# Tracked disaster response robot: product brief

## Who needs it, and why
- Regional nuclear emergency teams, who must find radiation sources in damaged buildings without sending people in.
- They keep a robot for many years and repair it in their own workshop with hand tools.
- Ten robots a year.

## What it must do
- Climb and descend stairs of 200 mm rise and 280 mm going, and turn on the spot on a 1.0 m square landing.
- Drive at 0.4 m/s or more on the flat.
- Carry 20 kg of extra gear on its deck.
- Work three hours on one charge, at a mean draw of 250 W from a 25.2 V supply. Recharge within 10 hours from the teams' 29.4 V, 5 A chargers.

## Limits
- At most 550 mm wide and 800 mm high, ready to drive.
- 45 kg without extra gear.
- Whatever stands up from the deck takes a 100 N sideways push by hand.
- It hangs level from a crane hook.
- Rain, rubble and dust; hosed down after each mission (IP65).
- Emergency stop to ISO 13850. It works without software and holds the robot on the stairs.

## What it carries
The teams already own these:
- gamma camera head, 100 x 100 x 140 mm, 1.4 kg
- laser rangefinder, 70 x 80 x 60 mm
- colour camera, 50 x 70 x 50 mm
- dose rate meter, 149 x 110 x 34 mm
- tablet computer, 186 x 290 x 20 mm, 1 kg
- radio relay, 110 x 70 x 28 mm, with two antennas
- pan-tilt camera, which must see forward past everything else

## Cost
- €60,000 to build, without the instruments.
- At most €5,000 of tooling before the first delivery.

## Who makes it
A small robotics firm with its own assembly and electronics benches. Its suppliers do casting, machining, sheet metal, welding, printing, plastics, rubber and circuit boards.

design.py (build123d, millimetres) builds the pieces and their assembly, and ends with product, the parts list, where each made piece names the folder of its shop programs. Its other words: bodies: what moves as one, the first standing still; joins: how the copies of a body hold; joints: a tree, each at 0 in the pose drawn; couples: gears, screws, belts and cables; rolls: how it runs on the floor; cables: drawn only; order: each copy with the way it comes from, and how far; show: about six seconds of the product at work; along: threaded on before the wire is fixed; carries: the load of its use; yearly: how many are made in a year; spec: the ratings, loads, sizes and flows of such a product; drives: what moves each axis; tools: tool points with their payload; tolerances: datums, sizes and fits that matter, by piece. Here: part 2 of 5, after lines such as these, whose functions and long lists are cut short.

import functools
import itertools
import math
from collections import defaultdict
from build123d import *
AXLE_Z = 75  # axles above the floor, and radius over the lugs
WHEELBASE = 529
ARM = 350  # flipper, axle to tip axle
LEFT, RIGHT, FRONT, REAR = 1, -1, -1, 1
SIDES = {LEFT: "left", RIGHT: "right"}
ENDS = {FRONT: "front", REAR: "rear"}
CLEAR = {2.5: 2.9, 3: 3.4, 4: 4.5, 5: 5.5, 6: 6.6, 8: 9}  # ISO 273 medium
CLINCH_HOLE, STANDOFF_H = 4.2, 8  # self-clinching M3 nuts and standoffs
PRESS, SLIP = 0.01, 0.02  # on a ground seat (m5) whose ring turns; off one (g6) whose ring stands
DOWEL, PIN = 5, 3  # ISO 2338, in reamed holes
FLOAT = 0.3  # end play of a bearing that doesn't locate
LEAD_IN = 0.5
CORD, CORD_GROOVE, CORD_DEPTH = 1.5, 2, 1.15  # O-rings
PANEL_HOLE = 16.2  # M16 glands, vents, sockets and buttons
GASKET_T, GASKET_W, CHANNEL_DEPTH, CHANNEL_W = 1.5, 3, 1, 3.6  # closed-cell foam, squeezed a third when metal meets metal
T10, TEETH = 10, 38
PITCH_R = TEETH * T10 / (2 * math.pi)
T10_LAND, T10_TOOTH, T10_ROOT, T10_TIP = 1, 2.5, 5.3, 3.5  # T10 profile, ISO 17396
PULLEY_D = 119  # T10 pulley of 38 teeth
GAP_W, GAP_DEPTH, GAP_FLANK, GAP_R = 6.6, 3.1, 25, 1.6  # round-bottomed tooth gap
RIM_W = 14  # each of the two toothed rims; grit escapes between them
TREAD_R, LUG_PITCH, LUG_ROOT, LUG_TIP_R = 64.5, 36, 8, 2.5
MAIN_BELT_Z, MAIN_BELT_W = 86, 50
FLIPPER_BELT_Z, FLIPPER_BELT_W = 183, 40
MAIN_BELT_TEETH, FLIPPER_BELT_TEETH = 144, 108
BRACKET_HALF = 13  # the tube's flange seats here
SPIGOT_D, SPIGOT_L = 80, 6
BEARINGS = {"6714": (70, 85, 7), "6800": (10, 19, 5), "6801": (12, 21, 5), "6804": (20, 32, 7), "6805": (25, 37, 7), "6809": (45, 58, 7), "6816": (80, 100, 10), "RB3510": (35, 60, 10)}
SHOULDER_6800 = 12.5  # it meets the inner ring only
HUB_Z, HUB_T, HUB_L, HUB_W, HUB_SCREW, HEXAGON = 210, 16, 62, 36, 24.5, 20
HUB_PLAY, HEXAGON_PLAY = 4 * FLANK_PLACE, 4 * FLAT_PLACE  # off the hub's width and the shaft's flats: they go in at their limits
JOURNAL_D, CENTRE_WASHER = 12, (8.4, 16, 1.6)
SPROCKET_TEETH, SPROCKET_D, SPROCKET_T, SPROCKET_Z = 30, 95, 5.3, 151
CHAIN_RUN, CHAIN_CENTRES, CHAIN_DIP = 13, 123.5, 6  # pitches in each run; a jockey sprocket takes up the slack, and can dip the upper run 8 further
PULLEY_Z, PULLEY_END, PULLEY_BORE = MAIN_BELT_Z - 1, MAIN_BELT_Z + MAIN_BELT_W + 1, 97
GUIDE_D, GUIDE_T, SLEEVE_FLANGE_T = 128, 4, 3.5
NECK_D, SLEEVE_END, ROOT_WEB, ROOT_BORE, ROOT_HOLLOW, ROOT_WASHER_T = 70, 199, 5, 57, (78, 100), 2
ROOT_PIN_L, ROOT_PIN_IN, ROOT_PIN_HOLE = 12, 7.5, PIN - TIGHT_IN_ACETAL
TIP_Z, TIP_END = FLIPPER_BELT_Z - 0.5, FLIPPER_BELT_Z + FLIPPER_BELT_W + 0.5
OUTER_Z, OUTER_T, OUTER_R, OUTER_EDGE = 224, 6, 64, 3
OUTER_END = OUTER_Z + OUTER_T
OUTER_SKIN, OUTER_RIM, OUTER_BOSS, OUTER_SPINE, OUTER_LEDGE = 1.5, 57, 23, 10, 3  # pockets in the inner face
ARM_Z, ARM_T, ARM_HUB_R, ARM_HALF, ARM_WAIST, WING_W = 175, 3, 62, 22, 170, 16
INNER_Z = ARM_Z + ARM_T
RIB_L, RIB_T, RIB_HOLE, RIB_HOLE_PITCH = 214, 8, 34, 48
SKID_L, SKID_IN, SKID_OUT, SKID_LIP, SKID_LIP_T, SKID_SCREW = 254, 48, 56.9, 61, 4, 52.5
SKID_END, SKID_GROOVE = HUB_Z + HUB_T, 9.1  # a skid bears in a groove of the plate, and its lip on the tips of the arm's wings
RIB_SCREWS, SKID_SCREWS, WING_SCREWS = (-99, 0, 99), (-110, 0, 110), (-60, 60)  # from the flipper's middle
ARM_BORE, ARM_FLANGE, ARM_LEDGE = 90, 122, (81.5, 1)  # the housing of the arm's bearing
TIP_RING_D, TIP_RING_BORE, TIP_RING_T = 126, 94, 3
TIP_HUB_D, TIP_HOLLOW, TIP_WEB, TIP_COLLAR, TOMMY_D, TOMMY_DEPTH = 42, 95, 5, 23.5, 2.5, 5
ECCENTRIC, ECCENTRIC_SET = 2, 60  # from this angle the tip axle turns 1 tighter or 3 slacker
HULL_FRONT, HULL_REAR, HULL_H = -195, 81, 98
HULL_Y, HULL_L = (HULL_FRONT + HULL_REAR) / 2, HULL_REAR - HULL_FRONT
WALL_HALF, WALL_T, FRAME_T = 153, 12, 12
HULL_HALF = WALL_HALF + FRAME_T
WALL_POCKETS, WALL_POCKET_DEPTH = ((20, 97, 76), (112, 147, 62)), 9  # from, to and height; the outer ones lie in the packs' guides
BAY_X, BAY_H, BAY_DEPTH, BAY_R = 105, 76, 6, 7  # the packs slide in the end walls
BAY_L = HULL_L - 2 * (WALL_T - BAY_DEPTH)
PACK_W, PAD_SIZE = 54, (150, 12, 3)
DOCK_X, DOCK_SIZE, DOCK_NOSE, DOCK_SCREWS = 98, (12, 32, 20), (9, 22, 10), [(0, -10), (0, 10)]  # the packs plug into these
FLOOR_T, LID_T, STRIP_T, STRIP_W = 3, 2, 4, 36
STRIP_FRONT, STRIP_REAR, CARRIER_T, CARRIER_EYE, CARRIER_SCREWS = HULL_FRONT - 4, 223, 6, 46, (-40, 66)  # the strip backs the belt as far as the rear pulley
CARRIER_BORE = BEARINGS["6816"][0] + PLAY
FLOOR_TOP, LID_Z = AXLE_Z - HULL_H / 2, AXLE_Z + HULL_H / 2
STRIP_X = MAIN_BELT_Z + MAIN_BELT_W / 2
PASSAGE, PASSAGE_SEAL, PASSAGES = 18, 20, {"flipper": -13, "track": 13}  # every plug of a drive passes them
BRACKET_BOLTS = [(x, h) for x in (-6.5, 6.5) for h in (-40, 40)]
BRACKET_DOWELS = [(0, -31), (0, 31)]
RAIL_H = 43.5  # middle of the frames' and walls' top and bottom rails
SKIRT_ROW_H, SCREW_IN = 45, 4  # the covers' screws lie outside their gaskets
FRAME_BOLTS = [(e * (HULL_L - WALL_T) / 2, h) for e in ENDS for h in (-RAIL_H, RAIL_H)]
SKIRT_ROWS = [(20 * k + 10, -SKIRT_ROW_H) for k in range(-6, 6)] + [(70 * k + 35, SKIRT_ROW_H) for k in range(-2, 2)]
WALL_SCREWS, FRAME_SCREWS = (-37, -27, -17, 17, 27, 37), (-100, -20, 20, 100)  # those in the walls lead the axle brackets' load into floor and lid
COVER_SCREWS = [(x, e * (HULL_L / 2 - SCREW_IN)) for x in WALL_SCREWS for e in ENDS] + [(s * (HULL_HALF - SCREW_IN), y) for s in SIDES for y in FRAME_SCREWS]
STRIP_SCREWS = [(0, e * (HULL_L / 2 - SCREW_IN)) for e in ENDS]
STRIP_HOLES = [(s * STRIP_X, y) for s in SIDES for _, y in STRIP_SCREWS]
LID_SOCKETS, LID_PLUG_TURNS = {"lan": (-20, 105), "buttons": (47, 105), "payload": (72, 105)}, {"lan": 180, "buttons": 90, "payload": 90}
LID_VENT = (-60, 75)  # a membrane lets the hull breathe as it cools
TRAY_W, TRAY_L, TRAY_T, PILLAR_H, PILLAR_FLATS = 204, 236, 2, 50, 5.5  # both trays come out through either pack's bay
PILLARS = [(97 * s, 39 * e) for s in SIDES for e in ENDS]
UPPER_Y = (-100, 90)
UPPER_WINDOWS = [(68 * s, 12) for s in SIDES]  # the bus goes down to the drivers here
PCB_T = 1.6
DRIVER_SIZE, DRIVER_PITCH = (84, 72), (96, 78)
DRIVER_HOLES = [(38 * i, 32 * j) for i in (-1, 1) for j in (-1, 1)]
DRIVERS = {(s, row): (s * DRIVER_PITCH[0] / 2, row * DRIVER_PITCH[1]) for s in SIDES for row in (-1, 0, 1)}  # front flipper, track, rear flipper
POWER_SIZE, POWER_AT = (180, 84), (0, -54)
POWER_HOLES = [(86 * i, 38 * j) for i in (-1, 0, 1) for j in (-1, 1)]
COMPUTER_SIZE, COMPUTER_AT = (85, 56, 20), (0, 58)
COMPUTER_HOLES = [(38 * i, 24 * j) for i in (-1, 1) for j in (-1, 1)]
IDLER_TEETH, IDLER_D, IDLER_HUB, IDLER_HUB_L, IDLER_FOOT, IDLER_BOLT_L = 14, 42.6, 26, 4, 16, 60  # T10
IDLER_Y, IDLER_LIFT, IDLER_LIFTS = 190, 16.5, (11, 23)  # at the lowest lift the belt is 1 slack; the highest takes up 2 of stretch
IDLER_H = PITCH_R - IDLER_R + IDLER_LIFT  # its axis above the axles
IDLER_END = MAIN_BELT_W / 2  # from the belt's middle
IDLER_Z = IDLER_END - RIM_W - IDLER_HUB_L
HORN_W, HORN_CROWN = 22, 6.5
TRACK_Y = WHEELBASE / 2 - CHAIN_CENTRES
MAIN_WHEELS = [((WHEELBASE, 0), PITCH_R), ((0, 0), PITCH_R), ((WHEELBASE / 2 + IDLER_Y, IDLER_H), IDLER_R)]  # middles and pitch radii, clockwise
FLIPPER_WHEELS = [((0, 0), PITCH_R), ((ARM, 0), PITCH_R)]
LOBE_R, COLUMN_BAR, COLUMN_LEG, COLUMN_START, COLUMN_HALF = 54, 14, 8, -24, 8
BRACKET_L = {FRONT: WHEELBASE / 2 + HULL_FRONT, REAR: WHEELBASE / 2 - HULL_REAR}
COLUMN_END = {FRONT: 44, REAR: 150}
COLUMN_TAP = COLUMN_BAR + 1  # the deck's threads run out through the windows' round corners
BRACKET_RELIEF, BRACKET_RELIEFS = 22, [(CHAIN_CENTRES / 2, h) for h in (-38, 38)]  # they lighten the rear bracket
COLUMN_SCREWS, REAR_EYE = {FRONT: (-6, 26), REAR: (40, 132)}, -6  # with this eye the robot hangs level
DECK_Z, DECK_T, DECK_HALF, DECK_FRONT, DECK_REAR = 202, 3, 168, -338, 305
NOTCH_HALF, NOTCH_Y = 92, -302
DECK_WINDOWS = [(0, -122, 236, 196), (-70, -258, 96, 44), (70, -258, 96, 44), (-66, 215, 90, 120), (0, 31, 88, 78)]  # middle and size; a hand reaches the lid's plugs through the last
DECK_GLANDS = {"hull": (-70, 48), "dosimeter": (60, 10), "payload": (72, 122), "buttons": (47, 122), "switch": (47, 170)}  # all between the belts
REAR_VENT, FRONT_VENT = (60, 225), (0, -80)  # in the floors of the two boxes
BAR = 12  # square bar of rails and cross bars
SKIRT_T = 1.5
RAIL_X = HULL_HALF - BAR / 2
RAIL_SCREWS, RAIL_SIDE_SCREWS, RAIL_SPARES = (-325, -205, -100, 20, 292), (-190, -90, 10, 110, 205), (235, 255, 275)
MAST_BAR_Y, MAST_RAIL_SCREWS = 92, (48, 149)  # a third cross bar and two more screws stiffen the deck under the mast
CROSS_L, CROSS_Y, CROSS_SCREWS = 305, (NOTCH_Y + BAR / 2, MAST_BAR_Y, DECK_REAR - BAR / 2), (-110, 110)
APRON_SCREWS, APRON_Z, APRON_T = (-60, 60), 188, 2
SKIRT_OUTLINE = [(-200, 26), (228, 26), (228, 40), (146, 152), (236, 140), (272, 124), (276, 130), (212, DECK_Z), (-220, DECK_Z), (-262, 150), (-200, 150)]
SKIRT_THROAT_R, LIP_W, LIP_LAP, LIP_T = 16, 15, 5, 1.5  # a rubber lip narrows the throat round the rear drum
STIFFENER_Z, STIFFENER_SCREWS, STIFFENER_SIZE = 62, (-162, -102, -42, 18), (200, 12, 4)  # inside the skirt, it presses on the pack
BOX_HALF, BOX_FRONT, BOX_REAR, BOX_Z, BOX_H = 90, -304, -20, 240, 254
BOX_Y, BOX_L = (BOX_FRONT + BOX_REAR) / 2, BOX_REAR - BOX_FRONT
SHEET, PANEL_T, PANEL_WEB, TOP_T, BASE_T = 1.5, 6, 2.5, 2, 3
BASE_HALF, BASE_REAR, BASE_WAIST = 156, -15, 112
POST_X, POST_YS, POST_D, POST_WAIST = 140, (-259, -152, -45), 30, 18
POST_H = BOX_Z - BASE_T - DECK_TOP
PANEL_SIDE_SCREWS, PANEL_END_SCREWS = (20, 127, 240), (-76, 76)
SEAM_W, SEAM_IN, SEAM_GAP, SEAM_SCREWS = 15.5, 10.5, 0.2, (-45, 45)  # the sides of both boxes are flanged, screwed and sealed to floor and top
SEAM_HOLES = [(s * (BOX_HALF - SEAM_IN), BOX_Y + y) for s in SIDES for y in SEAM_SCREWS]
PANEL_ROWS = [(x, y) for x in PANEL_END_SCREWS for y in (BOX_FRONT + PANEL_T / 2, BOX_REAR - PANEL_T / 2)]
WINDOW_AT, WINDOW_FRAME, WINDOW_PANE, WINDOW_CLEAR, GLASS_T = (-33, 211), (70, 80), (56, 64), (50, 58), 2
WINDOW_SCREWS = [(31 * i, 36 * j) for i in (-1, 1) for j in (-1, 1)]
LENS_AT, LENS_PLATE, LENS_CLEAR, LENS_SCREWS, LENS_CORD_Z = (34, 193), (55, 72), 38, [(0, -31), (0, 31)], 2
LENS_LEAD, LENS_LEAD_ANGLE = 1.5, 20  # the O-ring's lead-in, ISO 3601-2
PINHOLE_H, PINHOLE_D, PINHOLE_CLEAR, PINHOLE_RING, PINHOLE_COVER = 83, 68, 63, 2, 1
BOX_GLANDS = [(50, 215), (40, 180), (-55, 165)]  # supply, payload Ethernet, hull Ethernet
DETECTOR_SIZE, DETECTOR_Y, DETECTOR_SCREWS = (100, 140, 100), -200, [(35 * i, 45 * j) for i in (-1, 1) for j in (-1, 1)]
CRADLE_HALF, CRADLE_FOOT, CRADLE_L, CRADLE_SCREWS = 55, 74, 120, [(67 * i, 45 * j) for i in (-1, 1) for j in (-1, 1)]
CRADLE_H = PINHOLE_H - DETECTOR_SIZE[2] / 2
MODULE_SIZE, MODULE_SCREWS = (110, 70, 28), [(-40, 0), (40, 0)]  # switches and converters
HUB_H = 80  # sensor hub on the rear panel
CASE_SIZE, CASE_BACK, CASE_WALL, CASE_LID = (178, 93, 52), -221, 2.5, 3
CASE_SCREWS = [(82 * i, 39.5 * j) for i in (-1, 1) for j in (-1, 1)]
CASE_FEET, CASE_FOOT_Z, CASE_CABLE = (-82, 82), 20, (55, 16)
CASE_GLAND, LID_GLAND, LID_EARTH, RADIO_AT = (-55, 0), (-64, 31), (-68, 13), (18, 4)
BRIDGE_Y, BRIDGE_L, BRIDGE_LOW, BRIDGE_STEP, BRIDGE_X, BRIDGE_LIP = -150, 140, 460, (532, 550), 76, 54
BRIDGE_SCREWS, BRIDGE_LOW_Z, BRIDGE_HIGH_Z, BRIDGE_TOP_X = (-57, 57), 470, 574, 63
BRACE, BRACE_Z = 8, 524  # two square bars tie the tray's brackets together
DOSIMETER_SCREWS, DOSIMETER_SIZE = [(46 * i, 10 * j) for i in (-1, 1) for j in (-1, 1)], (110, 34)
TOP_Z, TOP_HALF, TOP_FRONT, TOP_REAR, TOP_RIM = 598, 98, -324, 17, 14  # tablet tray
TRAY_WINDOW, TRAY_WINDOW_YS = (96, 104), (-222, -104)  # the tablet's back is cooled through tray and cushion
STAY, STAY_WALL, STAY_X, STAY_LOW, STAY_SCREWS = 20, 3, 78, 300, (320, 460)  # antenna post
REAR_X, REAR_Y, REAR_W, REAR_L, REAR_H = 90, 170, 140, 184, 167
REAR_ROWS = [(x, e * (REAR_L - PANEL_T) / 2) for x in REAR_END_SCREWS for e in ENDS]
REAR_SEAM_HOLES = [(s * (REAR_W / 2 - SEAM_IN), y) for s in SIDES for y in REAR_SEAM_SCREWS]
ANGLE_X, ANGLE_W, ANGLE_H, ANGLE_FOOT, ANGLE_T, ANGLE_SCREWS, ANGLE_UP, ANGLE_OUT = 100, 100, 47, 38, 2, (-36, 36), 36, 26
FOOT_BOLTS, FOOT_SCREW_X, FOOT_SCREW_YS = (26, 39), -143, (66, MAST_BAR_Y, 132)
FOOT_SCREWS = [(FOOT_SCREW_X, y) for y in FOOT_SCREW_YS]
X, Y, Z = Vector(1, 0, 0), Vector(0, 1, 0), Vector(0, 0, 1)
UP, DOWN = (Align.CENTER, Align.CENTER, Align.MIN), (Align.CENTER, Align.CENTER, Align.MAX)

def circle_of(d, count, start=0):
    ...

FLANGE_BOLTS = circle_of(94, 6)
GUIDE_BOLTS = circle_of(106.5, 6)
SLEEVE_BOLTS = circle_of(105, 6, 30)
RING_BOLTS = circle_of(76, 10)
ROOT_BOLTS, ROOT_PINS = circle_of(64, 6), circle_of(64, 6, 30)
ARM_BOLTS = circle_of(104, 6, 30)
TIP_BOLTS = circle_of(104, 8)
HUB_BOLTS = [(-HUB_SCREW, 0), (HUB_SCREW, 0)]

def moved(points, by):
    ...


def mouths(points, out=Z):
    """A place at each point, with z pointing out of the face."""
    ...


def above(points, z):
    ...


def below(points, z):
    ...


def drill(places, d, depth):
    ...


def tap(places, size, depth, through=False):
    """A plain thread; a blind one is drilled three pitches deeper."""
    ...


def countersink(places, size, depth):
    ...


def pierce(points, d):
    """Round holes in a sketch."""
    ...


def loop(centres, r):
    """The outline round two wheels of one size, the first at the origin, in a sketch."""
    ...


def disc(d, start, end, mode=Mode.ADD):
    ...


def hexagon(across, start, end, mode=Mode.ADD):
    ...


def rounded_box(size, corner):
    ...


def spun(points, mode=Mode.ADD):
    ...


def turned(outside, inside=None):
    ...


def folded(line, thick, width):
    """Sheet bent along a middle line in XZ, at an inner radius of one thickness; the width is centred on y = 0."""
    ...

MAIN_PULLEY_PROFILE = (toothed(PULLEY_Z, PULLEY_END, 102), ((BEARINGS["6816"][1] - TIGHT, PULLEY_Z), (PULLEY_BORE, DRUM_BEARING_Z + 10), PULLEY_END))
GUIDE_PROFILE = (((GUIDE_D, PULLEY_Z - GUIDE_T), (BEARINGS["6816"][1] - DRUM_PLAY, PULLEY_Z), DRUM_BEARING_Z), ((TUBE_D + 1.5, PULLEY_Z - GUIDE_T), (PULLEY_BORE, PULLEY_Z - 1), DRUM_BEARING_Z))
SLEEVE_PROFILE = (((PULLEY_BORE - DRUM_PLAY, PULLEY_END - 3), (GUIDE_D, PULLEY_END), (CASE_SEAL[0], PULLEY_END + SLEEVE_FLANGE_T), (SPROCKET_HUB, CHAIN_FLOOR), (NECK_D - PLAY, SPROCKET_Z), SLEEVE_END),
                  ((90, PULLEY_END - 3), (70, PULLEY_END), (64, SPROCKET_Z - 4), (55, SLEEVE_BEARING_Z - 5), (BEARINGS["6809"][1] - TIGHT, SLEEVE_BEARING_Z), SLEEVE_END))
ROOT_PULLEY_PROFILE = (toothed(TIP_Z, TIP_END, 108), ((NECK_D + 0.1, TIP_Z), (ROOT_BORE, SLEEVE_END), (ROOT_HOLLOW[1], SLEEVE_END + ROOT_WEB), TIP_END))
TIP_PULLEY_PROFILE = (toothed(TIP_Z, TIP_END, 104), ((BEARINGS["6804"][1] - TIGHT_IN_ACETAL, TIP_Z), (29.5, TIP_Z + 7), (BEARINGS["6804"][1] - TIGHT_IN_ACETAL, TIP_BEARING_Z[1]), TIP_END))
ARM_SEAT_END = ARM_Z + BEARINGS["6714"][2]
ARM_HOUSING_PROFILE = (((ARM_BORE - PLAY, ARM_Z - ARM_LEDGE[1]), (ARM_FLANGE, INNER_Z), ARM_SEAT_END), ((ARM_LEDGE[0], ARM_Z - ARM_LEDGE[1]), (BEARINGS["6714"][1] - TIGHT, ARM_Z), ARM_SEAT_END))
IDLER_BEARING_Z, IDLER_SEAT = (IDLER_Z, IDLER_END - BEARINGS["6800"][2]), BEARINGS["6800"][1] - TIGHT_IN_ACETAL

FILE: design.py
IDLER_PROFILE = (((IDLER_HUB, IDLER_Z), (IDLER_D, IDLER_END - RIM_W), IDLER_END), ((IDLER_SEAT, IDLER_Z), (17, IDLER_Z + BEARINGS["6800"][2]), (IDLER_SEAT, IDLER_BEARING_Z[1]), IDLER_END))
IDLER_AXLE_PROFILE = (((IDLER_FOOT, CARRIER_T / 2), (SHOULDER_6800, IDLER_Z - 2), (BEARINGS["6800"][0] - SLIP, IDLER_Z), IDLER_END + FLOAT), None)
TIP_AXLE_PROFILE = (((TIP_COLLAR, INNER_Z), (BEARINGS["6804"][0] - SLIP, TIP_Z), OUTER_Z), None)


def pulley_teeth(start, end, teeth=TEETH, outside=PULLEY_D):
    r, lean = outside / 2, math.tan(math.radians(GAP_FLANK))
    mouth, floor = GAP_W / 2 + lean, GAP_W / 2 - GAP_DEPTH * lean
    with BuildSketch() as gap:
        Polygon((r - GAP_DEPTH, -floor), (r + 1, -mouth), (r + 1, mouth), (r - GAP_DEPTH, floor), align=None)
        fillet(gap.vertices().group_by(Axis.X)[0], GAP_R)
    with BuildSketch(Plane.XY.offset(start)) as gaps:
        with PolarLocations(0, teeth):
            add(gap.sketch)
    extrude(gaps.sketch, amount=end - start, mode=Mode.SUBTRACT)


def make_main_pulley():
    with BuildPart() as pulley:
        turned(*MAIN_PULLEY_PROFILE)
        pulley_teeth(PULLEY_Z, PULLEY_END)
        tap(below(GUIDE_BOLTS, PULLEY_Z), 3, 7)
        tap(above(SLEEVE_BOLTS, PULLEY_END), 4, 8.5)
    return pulley.part


def make_guide_ring():
    with BuildPart() as ring:
        turned(*GUIDE_PROFILE)
        drill(above(GUIDE_BOLTS, PULLEY_Z), CLEAR[3], GUIDE_T)
    return ring.part


def make_sleeve():  # hard anodised, for the lips of the chain case's seals
    with BuildPart() as sleeve:
        turned(*SLEEVE_PROFILE)
        countersink(above(SLEEVE_BOLTS, PULLEY_END + SLEEVE_FLANGE_T), 4, SLEEVE_FLANGE_T)
        tap(above(RING_BOLTS, SPROCKET_Z), 3, 8)
        tap(above(ROOT_BOLTS, SLEEVE_END), 3, 8)
        drill(above(ROOT_PINS, SLEEVE_END), PIN, ROOT_PIN_IN + 1)
    return sleeve.part


def make_root_pulley():
    with BuildPart() as pulley:
        turned(*ROOT_PULLEY_PROFILE)
        pulley_teeth(TIP_Z, TIP_END)
        with BuildSketch(Plane.XY.offset(TIP_Z)):  # hollow on the inner side too
            Circle(ROOT_HOLLOW[1] / 2)
            pierce([(0, 0)], ROOT_HOLLOW[0])
        extrude(amount=SLEEVE_END - TIP_Z, mode=Mode.SUBTRACT)
        drill(above(ROOT_BOLTS, SLEEVE_END + ROOT_WEB), CLEAR[3], ROOT_WEB)
        drill(above(ROOT_PINS, SLEEVE_END + ROOT_WEB), ROOT_PIN_HOLE, ROOT_WEB)  # six pins drive it
    return pulley.part


def make_root_washer():  # it spreads the screws' load on the acetal
    with BuildPart() as washer:
        with BuildSketch():
            Circle(NECK_D / 2 + 1)
            pierce([(0, 0)], ROOT_BORE)
            pierce(ROOT_BOLTS, CLEAR[3])
        extrude(amount=ROOT_WASHER_T)
    return washer.part


def make_tip_pulley():
    with BuildPart() as pulley:
        turned(*TIP_PULLEY_PROFILE)
        pulley_teeth(TIP_Z, TIP_END)
        with BuildSketch(Plane.XY.offset(TIP_Z + TIP_WEB)):  # hollow on the outer side
            Circle(TIP_HOLLOW / 2)
            Circle(TIP_HUB_D / 2, mode=Mode.SUBTRACT)
        extrude(amount=FLIPPER_BELT_W, mode=Mode.SUBTRACT)
        tap(below(TIP_BOLTS, TIP_Z), 3, 10)
    return pulley.part


def belt_runs(wheels):
    """Each straight run of a belt, clockwise: the wheel that it leaves, its heading and length, the wheel that it meets, and its wrap on that one."""
    pairs = list(zip(wheels, wheels[1:] + wheels[:1]))
    headings = [math.degrees(math.atan2(b[1] - a[1], b[0] - a[0]) - math.asin((ra - rb) / math.dist(a, b))) for (a, ra), (b, rb) in pairs]
    return [(a, heading, math.sqrt(math.dist(a[0], b[0]) ** 2 - (a[1] - b[1]) ** 2), b, (heading - after) % 360) for (a, b), heading, after in zip(pairs, headings, headings[1:] + headings[:1])]


def on_wheel(wheel, heading, out=0):
    return Pos(*wheel[0]) * Rot(0, 0, heading) * Pos(0, wheel[1] + out)


def on_loop(s, wheels):
    """The place s along a belt's pitch line, clockwise from where it leaves the first wheel; its y points outward."""
    for left, heading, run, met, wrap in itertools.cycle(belt_runs(wheels)):
        arc = met[1] * math.radians(wrap)
        if s < run:
            return on_wheel(left, heading) * Pos(s, 0)
        if s < run + arc:
            return on_wheel(met, heading - wrap * (s - run) / arc)
        s -= run + arc


def belt_face(wheels, out):
    """What a line so far outside the pitch line encloses."""
    with BuildSketch(mode=Mode.PRIVATE) as face:
        with BuildLine():
            for left, heading, _, met, wrap in belt_runs(wheels):
                arc = [on_wheel(met, heading - wrap * share, out).position for share in (0, 0.5, 1)]
                Line(on_wheel(left, heading, out).position, arc[0])
                ThreePointArc(*arc)
        make_face()
    return face.sketch


def belt_teeth(wheels, teeth):
    run = belt_runs(wheels)[0][2]
    first = (run - (round(run / T10) - 1) * T10) / 2  # the teeth lie evenly between the pulleys
    return [on_loop(first + k * T10, wheels) for k in range(teeth)]


def toothed_belt(wheels, teeth, width):
    back, land = belt_face(wheels, T10_LAND), belt_face(wheels, -T10_LAND)
    with BuildPart() as belt:
        with BuildSketch():
            add(back)
            add(land, mode=Mode.SUBTRACT)
            with Locations(*belt_teeth(wheels, teeth)):
                Polygon((-T10_TIP / 2, -T10_LAND - T10_TOOTH), (T10_TIP / 2, -T10_LAND - T10_TOOTH), (T10_ROOT / 2, -0.8), (-T10_ROOT / 2, -0.8), align=None)
        extrude(amount=width, dir=Z)
    return belt.part


def tread(wheels, teeth, width):
    base, crown = TREAD_R - PITCH_R - 0.5, AXLE_Z - PITCH_R - LUG_TIP_R
    outside, back = belt_face(wheels, TREAD_R - PITCH_R), belt_face(wheels, T10_LAND)
    with BuildPart() as rubber:
        with BuildSketch(mode=Mode.PRIVATE) as lug:
            with BuildLine():
                Polyline((-LUG_TIP_R, crown), (-LUG_ROOT / 2, base), (LUG_ROOT / 2, base), (LUG_TIP_R, crown))
                ThreePointArc((LUG_TIP_R, crown), (0, crown + LUG_TIP_R), (-LUG_TIP_R, crown))
            make_face()
        with BuildSketch():
            add(outside)
            add(back, mode=Mode.SUBTRACT)
            with Locations(*[on_loop(k * LUG_PITCH, wheels) for k in range(teeth * T10 // LUG_PITCH)]):
                add(lug.sketch)
        extrude(amount=width, dir=Z)
    return rubber.part


def make_main_belt():
    return toothed_belt(MAIN_WHEELS, MAIN_BELT_TEETH, MAIN_BELT_W)


def make_flipper_belt():
    return toothed_belt(FLIPPER_WHEELS, FLIPPER_BELT_TEETH, FLIPPER_BELT_W)


def make_main_tread():
    return tread(MAIN_WHEELS, MAIN_BELT_TEETH, MAIN_BELT_W)


def make_flipper_tread():
    return tread(FLIPPER_WHEELS, FLIPPER_BELT_TEETH, FLIPPER_BELT_W)


def make_belt_idler():  # z runs from the belt's middle
    with BuildPart() as wheel:
        turned(*IDLER_PROFILE)
        pulley_teeth(IDLER_END - RIM_W, IDLER_END, IDLER_TEETH, IDLER_D)
    return wheel.part


def make_idler_axle():  # the bolt clamps one to each face of the carrier
    with BuildPart() as axle:
        turned(*IDLER_AXLE_PROFILE)
        drill(above([(0, 0)], IDLER_END + FLOAT), CLEAR[6], IDLER_END)
    return axle.part


# ================================================================ flippers
RIB_HOLES = [(ARM / 2 + u, 0) for u in RIB_SCREWS]
SKID_HOLES = [(ARM / 2 + u, v * SKID_SCREW) for u in SKID_SCREWS for v in (-1, 1)]
WING_HOLES = [(ARM / 2 + u, v * SKID_SCREW) for u in WING_SCREWS for v in (-1, 1)]
OFF_CENTRE = circle_of(2 * ECCENTRIC, 1, 180 - ECCENTRIC_SET)
TIP_SCREW = moved(OFF_CENTRE, (ARM, 0))


def make_flipper_plate():
    land = SKID_L + SKID_GROOVE + 2 * OUTER_LEDGE
    with BuildPart() as plate:
        with BuildSketch(Plane.XY.offset(OUTER_Z)):
            loop(ARM, OUTER_R)
        extrude(amount=OUTER_T)
        fillet(plate.edges().group_by(Axis.Z)[-1], OUTER_EDGE)
        with BuildSketch(Plane.XY.offset(OUTER_Z)) as pockets:
            loop(ARM, OUTER_RIM)
            SlotOverall(HUB_L + 10, HUB_W + 10, mode=Mode.SUBTRACT)
            with Locations(((ARM + RIB_L) / 4, 0)):
                Rectangle((ARM + RIB_L) / 2, OUTER_SPINE, mode=Mode.SUBTRACT)
            with Locations(*[(ARM / 2, v * SKID_SCREW) for v in (-1, 1)]):
                Rectangle(land, SKID_GROOVE + 2 * OUTER_LEDGE, mode=Mode.SUBTRACT)
            corners = [v for v in pockets.vertices() if abs(abs(v.X - ARM / 2) - land / 2) < 0.01 and abs(v.Y) > SKID_SCREW]
            fillet(corners + [v for v in pockets.vertices() if abs(abs(v.Y) - OUTER_SPINE / 2) < 0.01 and v.X < HUB_L], 5.5)
            pierce([(ARM, 0)], OUTER_BOSS)
        extrude(amount=OUTER_T - OUTER_SKIN, mode=Mode.SUBTRACT)
        with BuildSketch(Plane.XY.offset(OUTER_Z)):  # the hub drives the plate in this seat, and the skids lie in these grooves
            SlotOverall(HUB_L, HUB_W)
            with Locations(*[(ARM / 2, v * SKID_SCREW) for v in (-1, 1)]):
                SlotCenterToCenter(SKID_L, SKID_GROOVE)
        extrude(amount=SKID_END - OUTER_Z, mode=Mode.SUBTRACT)
        drill(above([(0, 0)], OUTER_END), JOURNAL_D, OUTER_T)
        drill(above(HUB_BOLTS + TIP_SCREW, OUTER_END), CLEAR[6], OUTER_T)
        countersink(above(RIB_HOLES, OUTER_END), 4, OUTER_T)
        countersink(above(SKID_HOLES, OUTER_END), 3, OUTER_T)
    return plate.part


def make_flipper_arm():
    lean = math.atan2(ARM_HALF, ARM_WAIST) + math.acos(ARM_HUB_R / math.hypot(ARM_WAIST, ARM_HALF))
    touch = (ARM_HUB_R * math.cos(lean), ARM_HUB_R * math.sin(lean))
    with BuildPart() as arm:
        with BuildSketch(Plane.XY.offset(ARM_Z)) as outline:
            Circle(ARM_HUB_R)
            Polygon((touch[0], -touch[1]), (ARM_WAIST, -ARM_HALF), (ARM_WAIST, ARM_HALF), touch, align=None)
            loop(ARM, ARM_HALF)
            with Locations(*[(ARM / 2 + u, 0) for u in WING_SCREWS]):
                RectangleRounded(WING_W, 2 * SKID_OUT, 2)
            fillet([v for v in outline.vertices() if min(abs(abs(v.X - ARM / 2 - u) - WING_W / 2) for u in WING_SCREWS) < 0.01 and abs(v.Y) < SKID_IN], 6.5)
            pierce([(0, 0)], ARM_BORE)
            pierce(TIP_SCREW, CLEAR[6])
            pierce(RIB_HOLES, CLEAR[4])
            pierce(WING_HOLES, CLEAR[3])
        extrude(amount=ARM_T)
        tap(above(ARM_BOLTS, INNER_Z), 3, ARM_T, through=True)
    return arm.part


def make_flipper_rib():
    wide = OUTER_Z - INNER_Z
    with BuildPart() as rib:
        with BuildSketch():
            Rectangle(RIB_L, wide)
            with GridLocations(RIB_HOLE_PITCH, 1, 4, 1):
                Circle(RIB_HOLE / 2, mode=Mode.SUBTRACT)
        extrude(amount=RIB_T / 2, both=True)
        for way in (-1, 1):
            tap(mouths([(u, way * wide / 2, 0) for u in RIB_SCREWS], Y * way), 4, 14.5)
    return rib.part


def make_skid():
    with BuildPart() as skid:
        with BuildSketch(Plane.YZ):
            Polygon((SKID_IN, INNER_Z), (SKID_OUT, INNER_Z), (SKID_OUT, ARM_Z), (SKID_LIP, ARM_Z), (SKID_LIP, INNER_Z + SKID_LIP_T), (SKID_OUT, INNER_Z + SKID_LIP_T),
                    (SKID_OUT, SKID_END), (SKID_IN, SKID_END), align=None)
        extrude(amount=SKID_L / 2, both=True)
        tap(above([(u, SKID_SCREW) for u in SKID_SCREWS], SKID_END), 3, 13)
        tap(below([(u, SKID_SCREW) for u in WING_SCREWS], INNER_Z), 3, 14)
    return skid.part


def make_flipper_hub():
    with BuildPart() as hub:
        with BuildSketch():
            SlotOverall(HUB_L - HUB_PLAY, HUB_W - HUB_PLAY)
        extrude(amount=HUB_T)
        chamfer(hub.edges().group_by(Axis.Z)[-1], LEAD_IN)
        hexagon(HEXAGON, 0, HUB_T, Mode.SUBTRACT)
        tap(above(HUB_BOLTS, HUB_T), 6, HUB_T, through=True)
    return hub.part


def make_arm_housing():  # it holds the arm's bearing, and its flange guides the belt
    with BuildPart() as housing:
        turned(*ARM_HOUSING_PROFILE)
        countersink(above(ARM_BOLTS, ARM_SEAT_END), 3, ARM_SEAT_END - INNER_Z)
    return housing.part


def make_tip_axle():
    with BuildPart() as axle:
        turned(*TIP_AXLE_PROFILE)
        for x, y in circle_of(TIP_COLLAR, 4):  # a pin turns it by these
            drill(mouths([(x, y, (INNER_Z + TIP_Z) / 2)], (x, y, 0)), TOMMY_D, TOMMY_DEPTH)
        tap(below(OFF_CENTRE, INNER_Z) + above(OFF_CENTRE, OUTER_Z), 6, 15)
    return axle.part


def make_tip_ring():
    with BuildPart() as ring:
        with BuildSketch():
            Circle(TIP_RING_D / 2)
            pierce([(0, 0)], TIP_RING_BORE)
        extrude(amount=TIP_RING_T)
        countersink(below(TIP_BOLTS, 0), 3, TIP_RING_T)
    return ring.part


# ================================================================ axle brackets and hull
def axle_bracket(end, bores):
    """x runs from the axle to the hull, y is up."""
    reach, top, stop = BRACKET_L[end], DECK_Z - AXLE_Z, COLUMN_END[end]
    bays = len(bores)
    bay = (stop - COLUMN_START - COLUMN_LEG) / bays
    with BuildPart() as bracket:
        with BuildSketch() as outline:
            Circle(LOBE_R)
            Rectangle(reach, 2 * LOBE_R, align=(Align.MIN, Align.CENTER))
            with Locations((COLUMN_START, 0)):
                Rectangle(stop - COLUMN_START, top, align=(Align.MIN, Align.MIN))
            fillet([v for v in outline.vertices() if round(v.X) in (COLUMN_START, stop) and 0 < v.Y < top], 8.5)
            with Locations(*[(COLUMN_START + COLUMN_LEG + k * bay, LOBE_R + 2) for k in range(bays)]):
                RectangleRounded(bay - COLUMN_LEG, top - COLUMN_BAR - LOBE_R - 2, 8.5, align=(Align.MIN, Align.MIN), mode=Mode.SUBTRACT)
            pierce([(u, 0) for u in bores], SPIGOT_D)
            if end == REAR:
                pierce(BRACKET_RELIEFS, BRACKET_RELIEF)
        extrude(amount=BRACKET_HALF, both=True)
        with Locations(*[(0, LOBE_R + COLUMN_BAR, way * (COLUMN_HALF + BRACKET_HALF)) for way in (-1, 1)]):  # the column is thinner
            Box(2 * reach, top, 2 * BRACKET_HALF, align=(Align.CENTER, Align.MIN, Align.CENTER), mode=Mode.SUBTRACT)
        chamfer([e for e in bracket.edges().filter_by(GeomType.CIRCLE) if abs(e.radius - SPIGOT_D / 2) < 0.01], 1)  # leads the O-rings in
        for u in bores:
            tap(above(moved(FLANGE_BOLTS, (u, 0)), BRACKET_HALF), 5, 2 * BRACKET_HALF, through=True)
        for u, h in zip(bores, PASSAGES.values()):  # each pair of drives has its own cable way to the hull
            drill(mouths([(reach, h, 0)], X), PASSAGE, reach - u - SPIGOT_D / 4)
        tap(mouths([(reach, h, x) for x, h in BRACKET_BOLTS], X), 6, 15)
        drill(mouths([(reach, h, x) for x, h in BRACKET_DOWELS], X), DOWEL, 7)
        tap(mouths([(u, top, 0) for u in COLUMN_SCREWS[end]], Y), 6, COLUMN_TAP, through=True)
        if end == REAR:
            tap(mouths([(REAR_EYE, top, 0)], Y), 8, COLUMN_TAP, through=True)
    return bracket.part


def make_front_bracket():
    return axle_bracket(FRONT, [0])


def make_rear_bracket():
    return axle_bracket(REAR, [0, CHAIN_CENTRES])


WALL_PASSAGES = [(0, h) for h in PASSAGES.values()]


def make_end_wall():  # z = 0 is the outside
    with BuildPart() as wall:
        Box(2 * WALL_HALF, HULL_H, WALL_T, align=UP)
        with BuildSketch(Plane.XY.offset(WALL_T)):
            for near, far, high in WALL_POCKETS:
                with Locations(*[(s * (near + far) / 2, 0) for s in SIDES]):
                    RectangleRounded(far - near, high, 6.5)
        extrude(amount=-WALL_POCKET_DEPTH, mode=Mode.SUBTRACT)
        with BuildSketch(Plane.XY.offset(WALL_T)):
            with Locations(*[(s * (BAY_X + WALL_HALF / 2), 0) for s in SIDES]):
                RectangleRounded(WALL_HALF, BAY_H, BAY_R - 0.5)
        extrude(amount=-BAY_DEPTH, mode=Mode.SUBTRACT)
        drill(below(WALL_PASSAGES, 0), PASSAGE, WALL_T)
        drill(below(WALL_PASSAGES, 0), PASSAGE_SEAL + 2 * CORD, CORD_DEPTH)
        drill(below(BRACKET_BOLTS, 0), CLEAR[6], WALL_T)
        drill(below(BRACKET_DOWELS, 0), DOWEL, 7)
        for way in (-1, 1):
            tap(mouths([(x, way * HULL_H / 2, SCREW_IN) for x in (*WALL_SCREWS, -STRIP_X, STRIP_X)], Y * way), 3, 7)
            tap(mouths([(way * WALL_HALF, h, WALL_T / 2) for h in (-RAIL_H, RAIL_H)], X * way), 4, 11.5)
    return wall.part


def bay_opening(wider=0, mode=Mode.ADD):
    RectangleRounded(BAY_L + 2 * wider, BAY_H + 2 * wider, BAY_R + wider, mode=mode)


def make_side_frame():  # z = 0 is the inside
    with BuildPart() as frame:
        with BuildSketch():
            Rectangle(HULL_L, HULL_H)
            bay_opening(mode=Mode.SUBTRACT)
        extrude(amount=FRAME_T)
        with BuildSketch(Plane.XY.offset(FRAME_T)):  # rebate for the gasket
            bay_opening((GASKET_W + CHANNEL_W) / 2)
        extrude(amount=-CHANNEL_DEPTH, mode=Mode.SUBTRACT)
        drill(above(FRAME_BOLTS, FRAME_T), CLEAR[4], FRAME_T)
        drill(above(FRAME_BOLTS, FRAME_T), 7.5, 4.2)
        tap(above(SKIRT_ROWS, FRAME_T), 3, 5.5)
        for way in (-1, 1):
            tap(mouths([(y, way * HULL_H / 2, FRAME_T - SCREW_IN) for y in FRAME_SCREWS], Y * way), 3, 7)
    return frame.part


def hull_cover():
    RectangleRounded(2 * HULL_HALF, HULL_L, 2)
    pierce(COVER_SCREWS + STRIP_HOLES, CLEAR[3])


def seal_band(width):
    """A band over the walls and frames, inside the covers' screws."""
    middle = CHANNEL_W / 2 + 0.5
    for out, mode in ((middle + width / 2, Mode.ADD), (middle - width / 2, Mode.SUBTRACT)):
        RectangleRounded(2 * (WALL_HALF + out), HULL_L - 2 * (WALL_T - out), out + 1.5, mode=mode)


def make_hull_floor():
    with BuildPart() as floor:
        with BuildSketch():
            hull_cover()
        extrude(amount=FLOOR_T)
        with BuildSketch(Plane.XY.offset(FLOOR_T)):
            seal_band(CHANNEL_W)
        extrude(amount=-CHANNEL_DEPTH, mode=Mode.SUBTRACT)
        countersink(below(PILLARS, 0), 3, FLOOR_T)
    return floor.part


def make_hull_lid():
    with BuildPart() as lid:
        with BuildSketch():
            hull_cover()
            pierce([*LID_SOCKETS.values(), LID_VENT], PANEL_HOLE)
        extrude(amount=LID_T)
        with BuildSketch():
            seal_band(CHANNEL_W)
        extrude(amount=CHANNEL_DEPTH, mode=Mode.SUBTRACT)
    return lid.part


def make_hull_gasket():
    with BuildPart() as gasket:
        with BuildSketch():
            seal_band(GASKET_W)
        extrude(amount=GASKET_T)
    return gasket.part


def make_side_gasket():
    with BuildPart() as gasket:
        with BuildSketch():
            bay_opening(GASKET_W)
            bay_opening(mode=Mode.SUBTRACT)
        extrude(amount=GASKET_T)
    return gasket.part


def make_pack_pad():  # squeezed by the skirt's stiffener, it holds a pack on its dock
    with BuildPart() as pad:
        rounded_box(PAD_SIZE, 5)
    return pad.part


STRIP_ROW = STRIP_SCREWS + [(0, TRACK_Y + u - HULL_Y) for u in CARRIER_SCREWS]


def make_slide_strip():  # the main belt's teeth run on it
    with BuildPart() as strip:
        with BuildSketch():
            with Locations((0, STRIP_FRONT - HULL_Y)):
                RectangleRounded(STRIP_W, STRIP_REAR - STRIP_FRONT, 4, align=(Align.CENTER, Align.MIN))
        extrude(amount=STRIP_T)
        chamfer(strip.edges().group_by(Axis.Z)[-1], 2)
        countersink(above(STRIP_ROW, STRIP_T), 3, STRIP_T)
    return strip.part

def make_strip_carrier():  # it hangs on the track drive's tube, and the hull's rear wall keeps it from turning; its horn carries the idlers
    front, rear, foot = HULL_REAR - TRACK_Y + 0.1, STRIP_REAR - TRACK_Y, FLOOR_TOP - FLOOR_T - AXLE_Z
    u, (low, high) = IDLER_Y - TRACK_Y, (IDLER_H - IDLER_LIFT + lift for lift in IDLER_LIFTS)
    top, knee = high + HORN_CROWN, (CARRIER_EYE - 4, -12)
    with BuildPart() as carrier:
        with BuildSketch() as outline:
            Circle(CARRIER_EYE)
            Polygon((front, foot), (rear, foot), (rear, foot + 4), knee, (-20, 34), (front, 34), align=None)
            Polygon(knee, (u + HORN_W / 2, low - IDLER_FOOT), (u + HORN_W / 2, top), (u - HORN_W / 2, top), (u - HORN_W, 30), align=None)
            fillet(outline.vertices().group_by(Axis.Y)[-1], 5)
            pierce([(0, 0)], CARRIER_BORE)
            with Locations((u, (low + high) / 2)):
                SlotCenterToCenter(high - low, CLEAR[6], rotation=90, mode=Mode.SUBTRACT)
        extrude(amount=CARRIER_T)
        tap(mouths([(u, foot, CARRIER_T / 2) for u in CARRIER_SCREWS], -Y), 3, 9)
    return carrier.part


DRIVER_STANDOFFS = [p for at in DRIVERS.values() for p in moved(DRIVER_HOLES, at)]
UPPER_STANDOFFS = moved(POWER_HOLES, POWER_AT) + moved(COMPUTER_HOLES, COMPUTER_AT)
DOCK_HOLES = [p for s in SIDES for p in moved(DOCK_SCREWS, (s * DOCK_X, 0))]


def make_driver_tray():
    with BuildPart() as tray:
        with BuildSketch():
            RectangleRounded(TRAY_W, TRAY_L, 4)
            with Locations(*DRIVERS.values()):  # it stays whole under the half bridges, and leads their heat to the floor
                RectangleRounded(DRIVER_SIZE[0] - 26, DRIVER_SIZE[1] / 2 - 8, 8, align=(Align.CENTER, Align.MAX), mode=Mode.SUBTRACT)
            pierce(DRIVER_STANDOFFS, CLINCH_HOLE)
            pierce(PILLARS, CLEAR[3])
        extrude(amount=TRAY_T)
    return tray.part


def make_upper_tray():
    with BuildPart() as tray:
        with BuildSketch():
            with Locations((0, sum(UPPER_Y) / 2)):
                RectangleRounded(2 * DOCK_X + DOCK_SIZE[0], UPPER_Y[1] - UPPER_Y[0], 4)
            with Locations(*UPPER_WINDOWS):
                RectangleRounded(36, 40, 6, mode=Mode.SUBTRACT)
            with Locations(*moved([(43 * s, 0) for s in SIDES], POWER_AT)):
                RectangleRounded(66, 58, 8, mode=Mode.SUBTRACT)
            pierce(UPPER_STANDOFFS, CLINCH_HOLE)
            pierce(PILLARS + DOCK_HOLES, CLEAR[3])
        extrude(amount=TRAY_T)
    return tray.part


def circuit_board(size, holes):
    with BuildPart() as board:
        with BuildSketch():
            Rectangle(*size)
            pierce(holes, 3.2)
        extrude(amount=PCB_T)
    return board.part


def make_driver_board():
    return circuit_board(DRIVER_SIZE, DRIVER_HOLES)


def make_power_board():
    return circuit_board(POWER_SIZE, POWER_HOLES)


# ================================================================ deck and skirts
RAIL_HOLES = [(s * RAIL_X, y) for s in SIDES for y in RAIL_SCREWS] + [(RIGHT * RAIL_X, y) for y in MAST_RAIL_SCREWS]
CROSS_HOLES = [(x, y) for x in CROSS_SCREWS for y in CROSS_Y]
COLUMN_HOLES = [(0, e * (WHEELBASE / 2 - u)) for e in ENDS for u in COLUMN_SCREWS[e]]
EYE_AT = (0, WHEELBASE / 2 - REAR_EYE)
POSTS = [(s * POST_X, y) for s in SIDES for y in POST_YS]
ANGLE_Y = REAR_Y - REAR_L / 2
ANGLE_HOLES = [(ANGLE_X + x, ANGLE_Y - ANGLE_OUT) for x in ANGLE_SCREWS]
SKIRT_HOLES = moved(SKIRT_ROWS, (HULL_Y, AXLE_Z)) + [(y, DECK_Z - BAR / 2) for y in RAIL_SIDE_SCREWS]
STIFFENER_HOLES = [(y, STIFFENER_Z) for y in STIFFENER_SCREWS]


def make_deck():
    with BuildPart() as deck:
        with BuildSketch() as outline:
            with Locations((0, DECK_FRONT)):
                Rectangle(2 * DECK_HALF, DECK_REAR - DECK_FRONT, align=(Align.CENTER, Align.MIN))
                Rectangle(2 * NOTCH_HALF, NOTCH_Y - DECK_FRONT, align=(Align.CENTER, Align.MIN), mode=Mode.SUBTRACT)
            fillet(outline.vertices(), 2)
            for x, y, wide, long in DECK_WINDOWS:
                with Locations((x, y)):
                    RectangleRounded(wide, long, 15, mode=Mode.SUBTRACT)
            pierce(RAIL_HOLES + CROSS_HOLES, CLEAR[4])
            pierce(COLUMN_HOLES, CLEAR[6])
            pierce([*POSTS, EYE_AT], CLEAR[8])
            pierce(FOOT_SCREWS, CLEAR[5])
            pierce(moved(REAR_ROWS + REAR_SEAM_HOLES, (REAR_X, REAR_Y)), CLEAR[3])
            pierce([*DECK_GLANDS.values(), REAR_VENT], PANEL_HOLE)
        extrude(amount=DECK_T)
        tap(above(ANGLE_HOLES, DECK_T), 3, DECK_T, through=True)
    return deck.part


def make_deck_rail():
    with BuildPart() as rail:
        with Locations((0, DECK_FRONT, 0)):
            Box(BAR, DECK_REAR - DECK_FRONT, BAR, align=(Align.CENTER, Align.MIN, Align.CENTER))
        tap(above([(0, y) for y in RAIL_SCREWS + MAST_RAIL_SCREWS], BAR / 2), 4, BAR, through=True)
        tap(mouths([(BAR / 2, y, 0) for y in RAIL_SIDE_SCREWS + RAIL_SPARES], X), 3, BAR, through=True)
    return rail.part


def make_cross_bar():
    with BuildPart() as bar:
        Box(CROSS_L, BAR, BAR)
        tap(above([(x, 0) for x in CROSS_SCREWS], BAR / 2), 4, BAR, through=True)
        tap(mouths([(x, -BAR / 2, 0) for x in APRON_SCREWS], -Y), 4, BAR, through=True)
        drill(above([(FOOT_SCREW_X, 0)], BAR / 2), CLEAR[5], BAR)
    return bar.part


def make_apron():
    with BuildPart() as apron:
        with BuildSketch():
            with Locations((0, APRON_Z)):
                RectangleRounded(2 * BOX_HALF, BOX_Z - BASE_T - APRON_Z - 2, 2, align=(Align.CENTER, Align.MIN))
            pierce([(x, DECK_Z - BAR / 2) for x in APRON_SCREWS], CLEAR[4])
        extrude(amount=APRON_T)
    return apron.part


def skirt_outline():
    with BuildSketch() as outline:
        Polygon(*SKIRT_OUTLINE, align=None)
        fillet([v for v in outline.vertices() if (round(v.X), round(v.Y)) != SKIRT_OUTLINE[3]], 2)
        fillet([v for v in outline.vertices() if (round(v.X), round(v.Y)) == SKIRT_OUTLINE[3]], SKIRT_THROAT_R)
    return outline.sketch


def make_skirt():  # x runs aft, y is up; it also closes the battery bay
    outline = skirt_outline()
    with BuildPart() as skirt:
        with BuildSketch():
            add(outline)
            pierce(SKIRT_HOLES + STIFFENER_HOLES, CLEAR[3])
        extrude(amount=SKIRT_T)
    return skirt.part


def make_skirt_lip():
    jaw, throat, brow, beak = SKIRT_OUTLINE[2:6]
    with BuildPart() as lip:
        with BuildSketch(mode=Mode.PRIVATE) as gap:
            Polygon(jaw, (beak[0] + 40, jaw[1]), (beak[0] + 40, beak[1] - 18), beak, brow, throat, align=None)
            fillet([v for v in gap.vertices() if (round(v.X), round(v.Y)) == throat], SKIRT_THROAT_R)
        with BuildSketch():
            offset(gap.sketch, amount=LIP_LAP, mode=Mode.ADD)
            offset(gap.sketch, amount=-LIP_W, mode=Mode.SUBTRACT)
            Polygon((throat[0], jaw[1]), jaw, (jaw[0], beak[1] - LIP_W), (beak[0], beak[1] - LIP_W), (beak[0], DECK_Z), (throat[0], DECK_Z), align=None, mode=Mode.INTERSECT)
        extrude(amount=LIP_T, dir=Z)
    return lip.part


def make_skirt_stiffener():
    middle = sum(STIFFENER_SCREWS) / len(STIFFENER_SCREWS)
    with BuildPart() as bar:
        with Locations((middle, STIFFENER_Z)):
            Box(*STIFFENER_SIZE, align=UP)
        tap(above(STIFFENER_HOLES, STIFFENER_SIZE[2]), 3, STIFFENER_SIZE[2], through=True)
    return bar.part


# ================================================================ front stack
POST_LINE = [(POST_WAIST / 2 + 2, 0), (POST_WAIST / 2 + 2, 3), (POST_D / 2, POST_H - 8), (POST_D / 2, POST_H - LEAD_IN), (POST_D / 2 - LEAD_IN, POST_H)]
PANEL_HALF = BOX_HALF - SHEET
SIDE_HOLES = [(y, BOX_Z + h) for y in (BOX_FRONT + PANEL_T / 2, BOX_REAR - PANEL_T / 2) for h in PANEL_SIDE_SCREWS]
BRIDGE_HOLES = [(BRIDGE_Y + y, BRIDGE_LOW_Z) for y in BRIDGE_SCREWS]
TOP_HOLES = [(s * BRIDGE_TOP_X, BRIDGE_Y + y) for s in SIDES for y in BRIDGE_SCREWS]
CASE_HOLES = [(x, CASE_BACK - CASE_FOOT_Z) for x in CASE_FEET]
CASE_ENTRY = (CASE_CABLE[0], CASE_BACK - CASE_CABLE[1])


def make_post():
    with BuildPart() as post:
        spun([(0, 0), *POST_LINE, (0, POST_H)])
        tap(above([(0, 0)], POST_H), 8, POST_H, through=True)
    return post.part


def make_base_plate():
    with BuildPart() as plate:
        with BuildSketch() as outline:
            with Locations((0, BOX_FRONT)):
                Rectangle(2 * BASE_WAIST, BASE_REAR - BOX_FRONT, align=(Align.CENTER, Align.MIN))
            with Locations((0, POST_YS[1])):
                RectangleRounded(2 * BASE_HALF, POST_YS[2] - POST_YS[0] + 40, 8)
            with Locations(*[(s * 118, (a + b) / 2) for s in SIDES for a, b in zip(POST_YS, POST_YS[1:])]):
                RectangleRounded(36, 70, 8, mode=Mode.SUBTRACT)
            pierce(POSTS, CLEAR[8])
            pierce(PANEL_ROWS + SEAM_HOLES, CLEAR[3])
            pierce([FRONT_VENT], PANEL_HOLE)
        extrude(amount=BASE_T)
        tap(above(moved(CRADLE_SCREWS, (0, DETECTOR_Y)), BASE_T), 3, BASE_T, through=True)
    return plate.part


def end_panel(half, high, side_screws, end_screws, pocket):
    """An upright plate whose edges take the screws of sides, floor and top; z = 0 is the inside, y = 0 the foot."""
    Box(2 * half, high, PANEL_T, align=(Align.CENTER, Align.MIN, Align.MIN))
    extrude(pocket, amount=PANEL_T - PANEL_WEB, dir=Z, mode=Mode.SUBTRACT)
    for way in (-1, 1):
        tap(mouths([(way * half, h, PANEL_T / 2) for h in side_screws], X * way), 3, 7.5)
        tap(mouths([(x, high * (way > 0), PANEL_T / 2) for x in end_screws], Y * way), 3, 8)


def make_front_panel():
    with BuildSketch() as pocket:
        with Locations((0, PINHOLE_H)):
            RectangleRounded(2 * PANEL_HALF - 24, 2 * PINHOLE_H - 24, 6.5)
            Circle(PINHOLE_D / 2 + 4, mode=Mode.SUBTRACT)
    with BuildPart() as panel:
        end_panel(PANEL_HALF, BOX_H, PANEL_SIDE_SCREWS, PANEL_END_SCREWS, pocket.sketch)
        for (wide, high), depth in ((WINDOW_PANE, GLASS_T), (WINDOW_CLEAR, PANEL_T)):
            with BuildSketch(Plane.XY.offset(PANEL_T)):
                with Locations(WINDOW_AT):
                    RectangleRounded(wide, high, 5.5)
            extrude(amount=-depth, mode=Mode.SUBTRACT)
        drill(above([LENS_AT], PANEL_T), LENS_CLEAR, PANEL_T)
        with Locations(LENS_AT):
            Cone(LENS_CLEAR / 2 + LENS_LEAD * math.tan(math.radians(LENS_LEAD_ANGLE)), LENS_CLEAR / 2, LENS_LEAD, align=UP, mode=Mode.SUBTRACT)
        drill(above([(0, PINHOLE_H)], PANEL_T), PINHOLE_D, PINHOLE_RING + PINHOLE_COVER)
        drill(above([(0, PINHOLE_H)], PANEL_T), PINHOLE_CLEAR - 3, PANEL_T)
        drill(above(moved(WINDOW_SCREWS, WINDOW_AT) + moved(LENS_SCREWS, LENS_AT), PANEL_T), CLEAR[3], PANEL_T)
    return panel.part


def make_rear_panel():  # its +x is the robot's right
    with BuildSketch() as pocket:
        with Locations((0, BOX_H / 2)):
            RectangleRounded(2 * STAY_X - STAY + 4, BOX_H - 24, 6.5)
    with BuildPart() as panel:
        end_panel(PANEL_HALF, BOX_H, PANEL_SIDE_SCREWS, PANEL_END_SCREWS, pocket.sketch)
        drill(above([(-x, h) for x, h in BOX_GLANDS], PANEL_T), PANEL_HOLE, PANEL_T)
        drill(above(moved(MODULE_SCREWS, (0, HUB_H)), PANEL_T), CLEAR[3], PANEL_T)
        tap(above([(-STAY_X, z - BOX_Z) for z in STAY_SCREWS], PANEL_T), 4, PANEL_T, through=True)
    return panel.part


def seam_nuts(high, screws):
    """The places of the nuts inside a box side's flanges."""
    return [place for h, way in ((SHEET, 1), (high - SHEET, -1)) for place in mouths([(y, h, SHEET - SEAM_IN) for y in screws], Y * way)]


def box_side(long, high, screws):
    """A sheet whose upper and lower edges are bent in between the end panels; z = 0 is the inside, y = 0 the foot."""
    flange, low, tip = long - 2 * (PANEL_T + SEAM_GAP), SHEET / 2, SHEET - SEAM_W
    with BuildPart(mode=Mode.PRIVATE) as channel:
        folded([(low, tip), (low, low), (high - low, low), (high - low, tip)], SHEET, flange)
    add(channel.part, rotation=(0, 0, 90))
    with BuildSketch() as web:
        Rectangle(long, high, align=(Align.CENTER, Align.MIN))
        with Locations((0, 0), (0, high)):
            Rectangle(flange, 4 * SHEET, mode=Mode.SUBTRACT)
        with Locations(*[(e * (flange + SHEET) / 2, h) for e in ENDS for h in (0, high)]):  # the reliefs lie on the end panels' edges, in the seams' sealant
            SlotOverall(6 * SHEET, SHEET, rotation=90, mode=Mode.SUBTRACT)
    extrude(web.sketch, amount=SHEET)
    drill(seam_nuts(high, screws), CLINCH_HOLE, SHEET)


def side_panel(side):
    with BuildPart() as panel:
        box_side(BOX_L, BOX_H, SEAM_SCREWS)
        drill(above(moved(SIDE_HOLES, (-BOX_Y, -BOX_Z)), SHEET), CLEAR[3], SHEET)
        drill(above(moved(BRIDGE_HOLES, (-BOX_Y, -BOX_Z)), SHEET), CLINCH_HOLE, SHEET)
        if side == RIGHT:
            mirror(about=Plane.YZ, mode=Mode.REPLACE)
    return panel.part


def make_side_panel():
    return side_panel(LEFT)


def make_right_side_panel():
    return side_panel(RIGHT)


def make_top_plate():
    with BuildPart() as plate:
        with BuildSketch():
            with Locations((0, BOX_Y)):
                RectangleRounded(2 * BOX_HALF, BOX_L, 1)
            pierce(PANEL_ROWS + SEAM_HOLES, CLEAR[3])
            pierce([CASE_ENTRY], PANEL_HOLE)
        extrude(amount=TOP_T)
        countersink(below(CASE_HOLES, 0), 3, TOP_T)
    return plate.part


def make_window_frame():
    with BuildPart() as frame:
        with BuildSketch():
            RectangleRounded(*WINDOW_FRAME, 2)
            for h, high in ((15, 26), (-14.5, 27)):  # the rangefinder sends through one and looks through the other
                with Locations((0, h)):
                    RectangleRounded(WINDOW_CLEAR[0], high, 2, mode=Mode.SUBTRACT)
            pierce(WINDOW_SCREWS, CLEAR[3])
        extrude(amount=GLASS_T)
    return frame.part


def make_window_pane():
    with BuildPart() as pane:
        with BuildSketch():
            RectangleRounded(WINDOW_PANE[0] - 1, WINDOW_PANE[1] - 1, 5.5)
        extrude(amount=GLASS_T)
    return pane.part


def make_lens_plate():
    with BuildPart() as plate:
        with BuildSketch():
            RectangleRounded(*LENS_PLATE, 1)
            pierce([(0, 0)], LENS_CLEAR)
            pierce(LENS_SCREWS, CLEAR[3])
        extrude(amount=GLASS_T)
    return plate.part


PINHOLE_R = (PINHOLE_D - 0.15) / 2
PINHOLE_LINES = ([(PINHOLE_R - LEAD_IN, 0), (PINHOLE_R, LEAD_IN), (PINHOLE_R, PINHOLE_RING)], [(PINHOLE_CLEAR / 2, 0), (PINHOLE_CLEAR / 2, PINHOLE_RING)])


def make_pinhole_ring():
    with BuildPart() as ring:
        spun(PINHOLE_LINES[0] + PINHOLE_LINES[1][::-1])
    return ring.part


def make_pinhole_cover():
    with BuildPart() as cover:
        disc(PINHOLE_D - 0.5, 0, PINHOLE_COVER)
    return cover.part


def make_cradle():  # carries the gamma detector
    low, high = SHEET / 2, CRADLE_H - SHEET / 2
    with BuildPart() as cradle:
        folded([(-CRADLE_FOOT, low), (-CRADLE_HALF, low), (-CRADLE_HALF, high), (CRADLE_HALF, high), (CRADLE_HALF, low), (CRADLE_FOOT, low)], SHEET, CRADLE_L)
        drill(above(DETECTOR_SCREWS, CRADLE_H), CLEAR[4], SHEET)
        drill(above(CRADLE_SCREWS, SHEET), CLEAR[3], SHEET)
    return cradle.part


def make_radio_case():  # z = 0 is its back, y is up
    wide, high, deep = CASE_SIZE
    with BuildPart() as case:
        with BuildSketch():
            RectangleRounded(wide, high, 3)
        extrude(amount=deep)
        with BuildSketch(Plane.XY.offset(CASE_WALL)) as room:
            Rectangle(wide - 2 * CASE_WALL, high - 2 * CASE_WALL)
            with Locations(*[(x + math.copysign(4, x), y + math.copysign(4, y)) for x, y in CASE_SCREWS]):
                RectangleRounded(20, 20, 4, mode=Mode.SUBTRACT)
            fillet([v for v in room.vertices() if abs(v.X) > wide / 2 - CASE_WALL - 0.1 or abs(v.Y) > high / 2 - CASE_WALL - 0.1], 5.2)
        extrude(amount=deep, mode=Mode.SUBTRACT)
        tap(above(CASE_SCREWS, deep), 3, 8)
        tap(mouths([(x, -high / 2, CASE_FOOT_Z) for x in CASE_FEET], -Y), 3, 7.5)
        drill(mouths([(CASE_CABLE[0], -high / 2, CASE_CABLE[1])], -Y), PANEL_HOLE, CASE_WALL)
        drill(below([CASE_GLAND], 0), PANEL_HOLE, CASE_WALL)
        drill(below(moved(MODULE_SCREWS, RADIO_AT), 0), CLEAR[3], CASE_WALL)
    return case.part


def make_radio_lid():
    with BuildPart() as lid:
        with BuildSketch():
            RectangleRounded(*CASE_SIZE[:2], 3)
            pierce([*CASE_SCREWS, LID_EARTH], CLEAR[3])
            pierce([LID_GLAND], PANEL_HOLE)
        extrude(amount=CASE_LID)
    return lid.part


def make_tray_bracket():
    low, high, top = BOX_HALF + SHEET / 2, BRIDGE_X - SHEET / 2, TOP_Z - SHEET / 2
    with BuildPart() as bracket:
        folded([(low, BRIDGE_LOW), (low, BRIDGE_STEP[0]), (high, BRIDGE_STEP[1]), (high, top), (BRIDGE_LIP, top)], SHEET, BRIDGE_L)
        drill(mouths([(BOX_HALF + SHEET, y, z) for y in BRIDGE_SCREWS for z in (BRIDGE_LOW_Z, BRACE_Z)] + [(BRIDGE_X, y, BRIDGE_HIGH_Z + h) for y, h in DOSIMETER_SCREWS], X), CLEAR[3], SHEET)
        drill(above([(BRIDGE_TOP_X, y) for y in BRIDGE_SCREWS], TOP_Z), CLINCH_HOLE, SHEET)
    return bracket.part


def make_bracket_brace():
    with BuildPart() as brace:
        Box(2 * BOX_HALF, BRACE, BRACE)
        for s in SIDES:
            tap(mouths([(s * BOX_HALF, 0, 0)], X * s), 3, 8)
    return brace.part


def tray_windows(middle, mode=Mode.ADD):
    with Locations(*[(0, y - middle) for y in TRAY_WINDOW_YS]):
        RectangleRounded(*TRAY_WINDOW, 15, mode=mode)
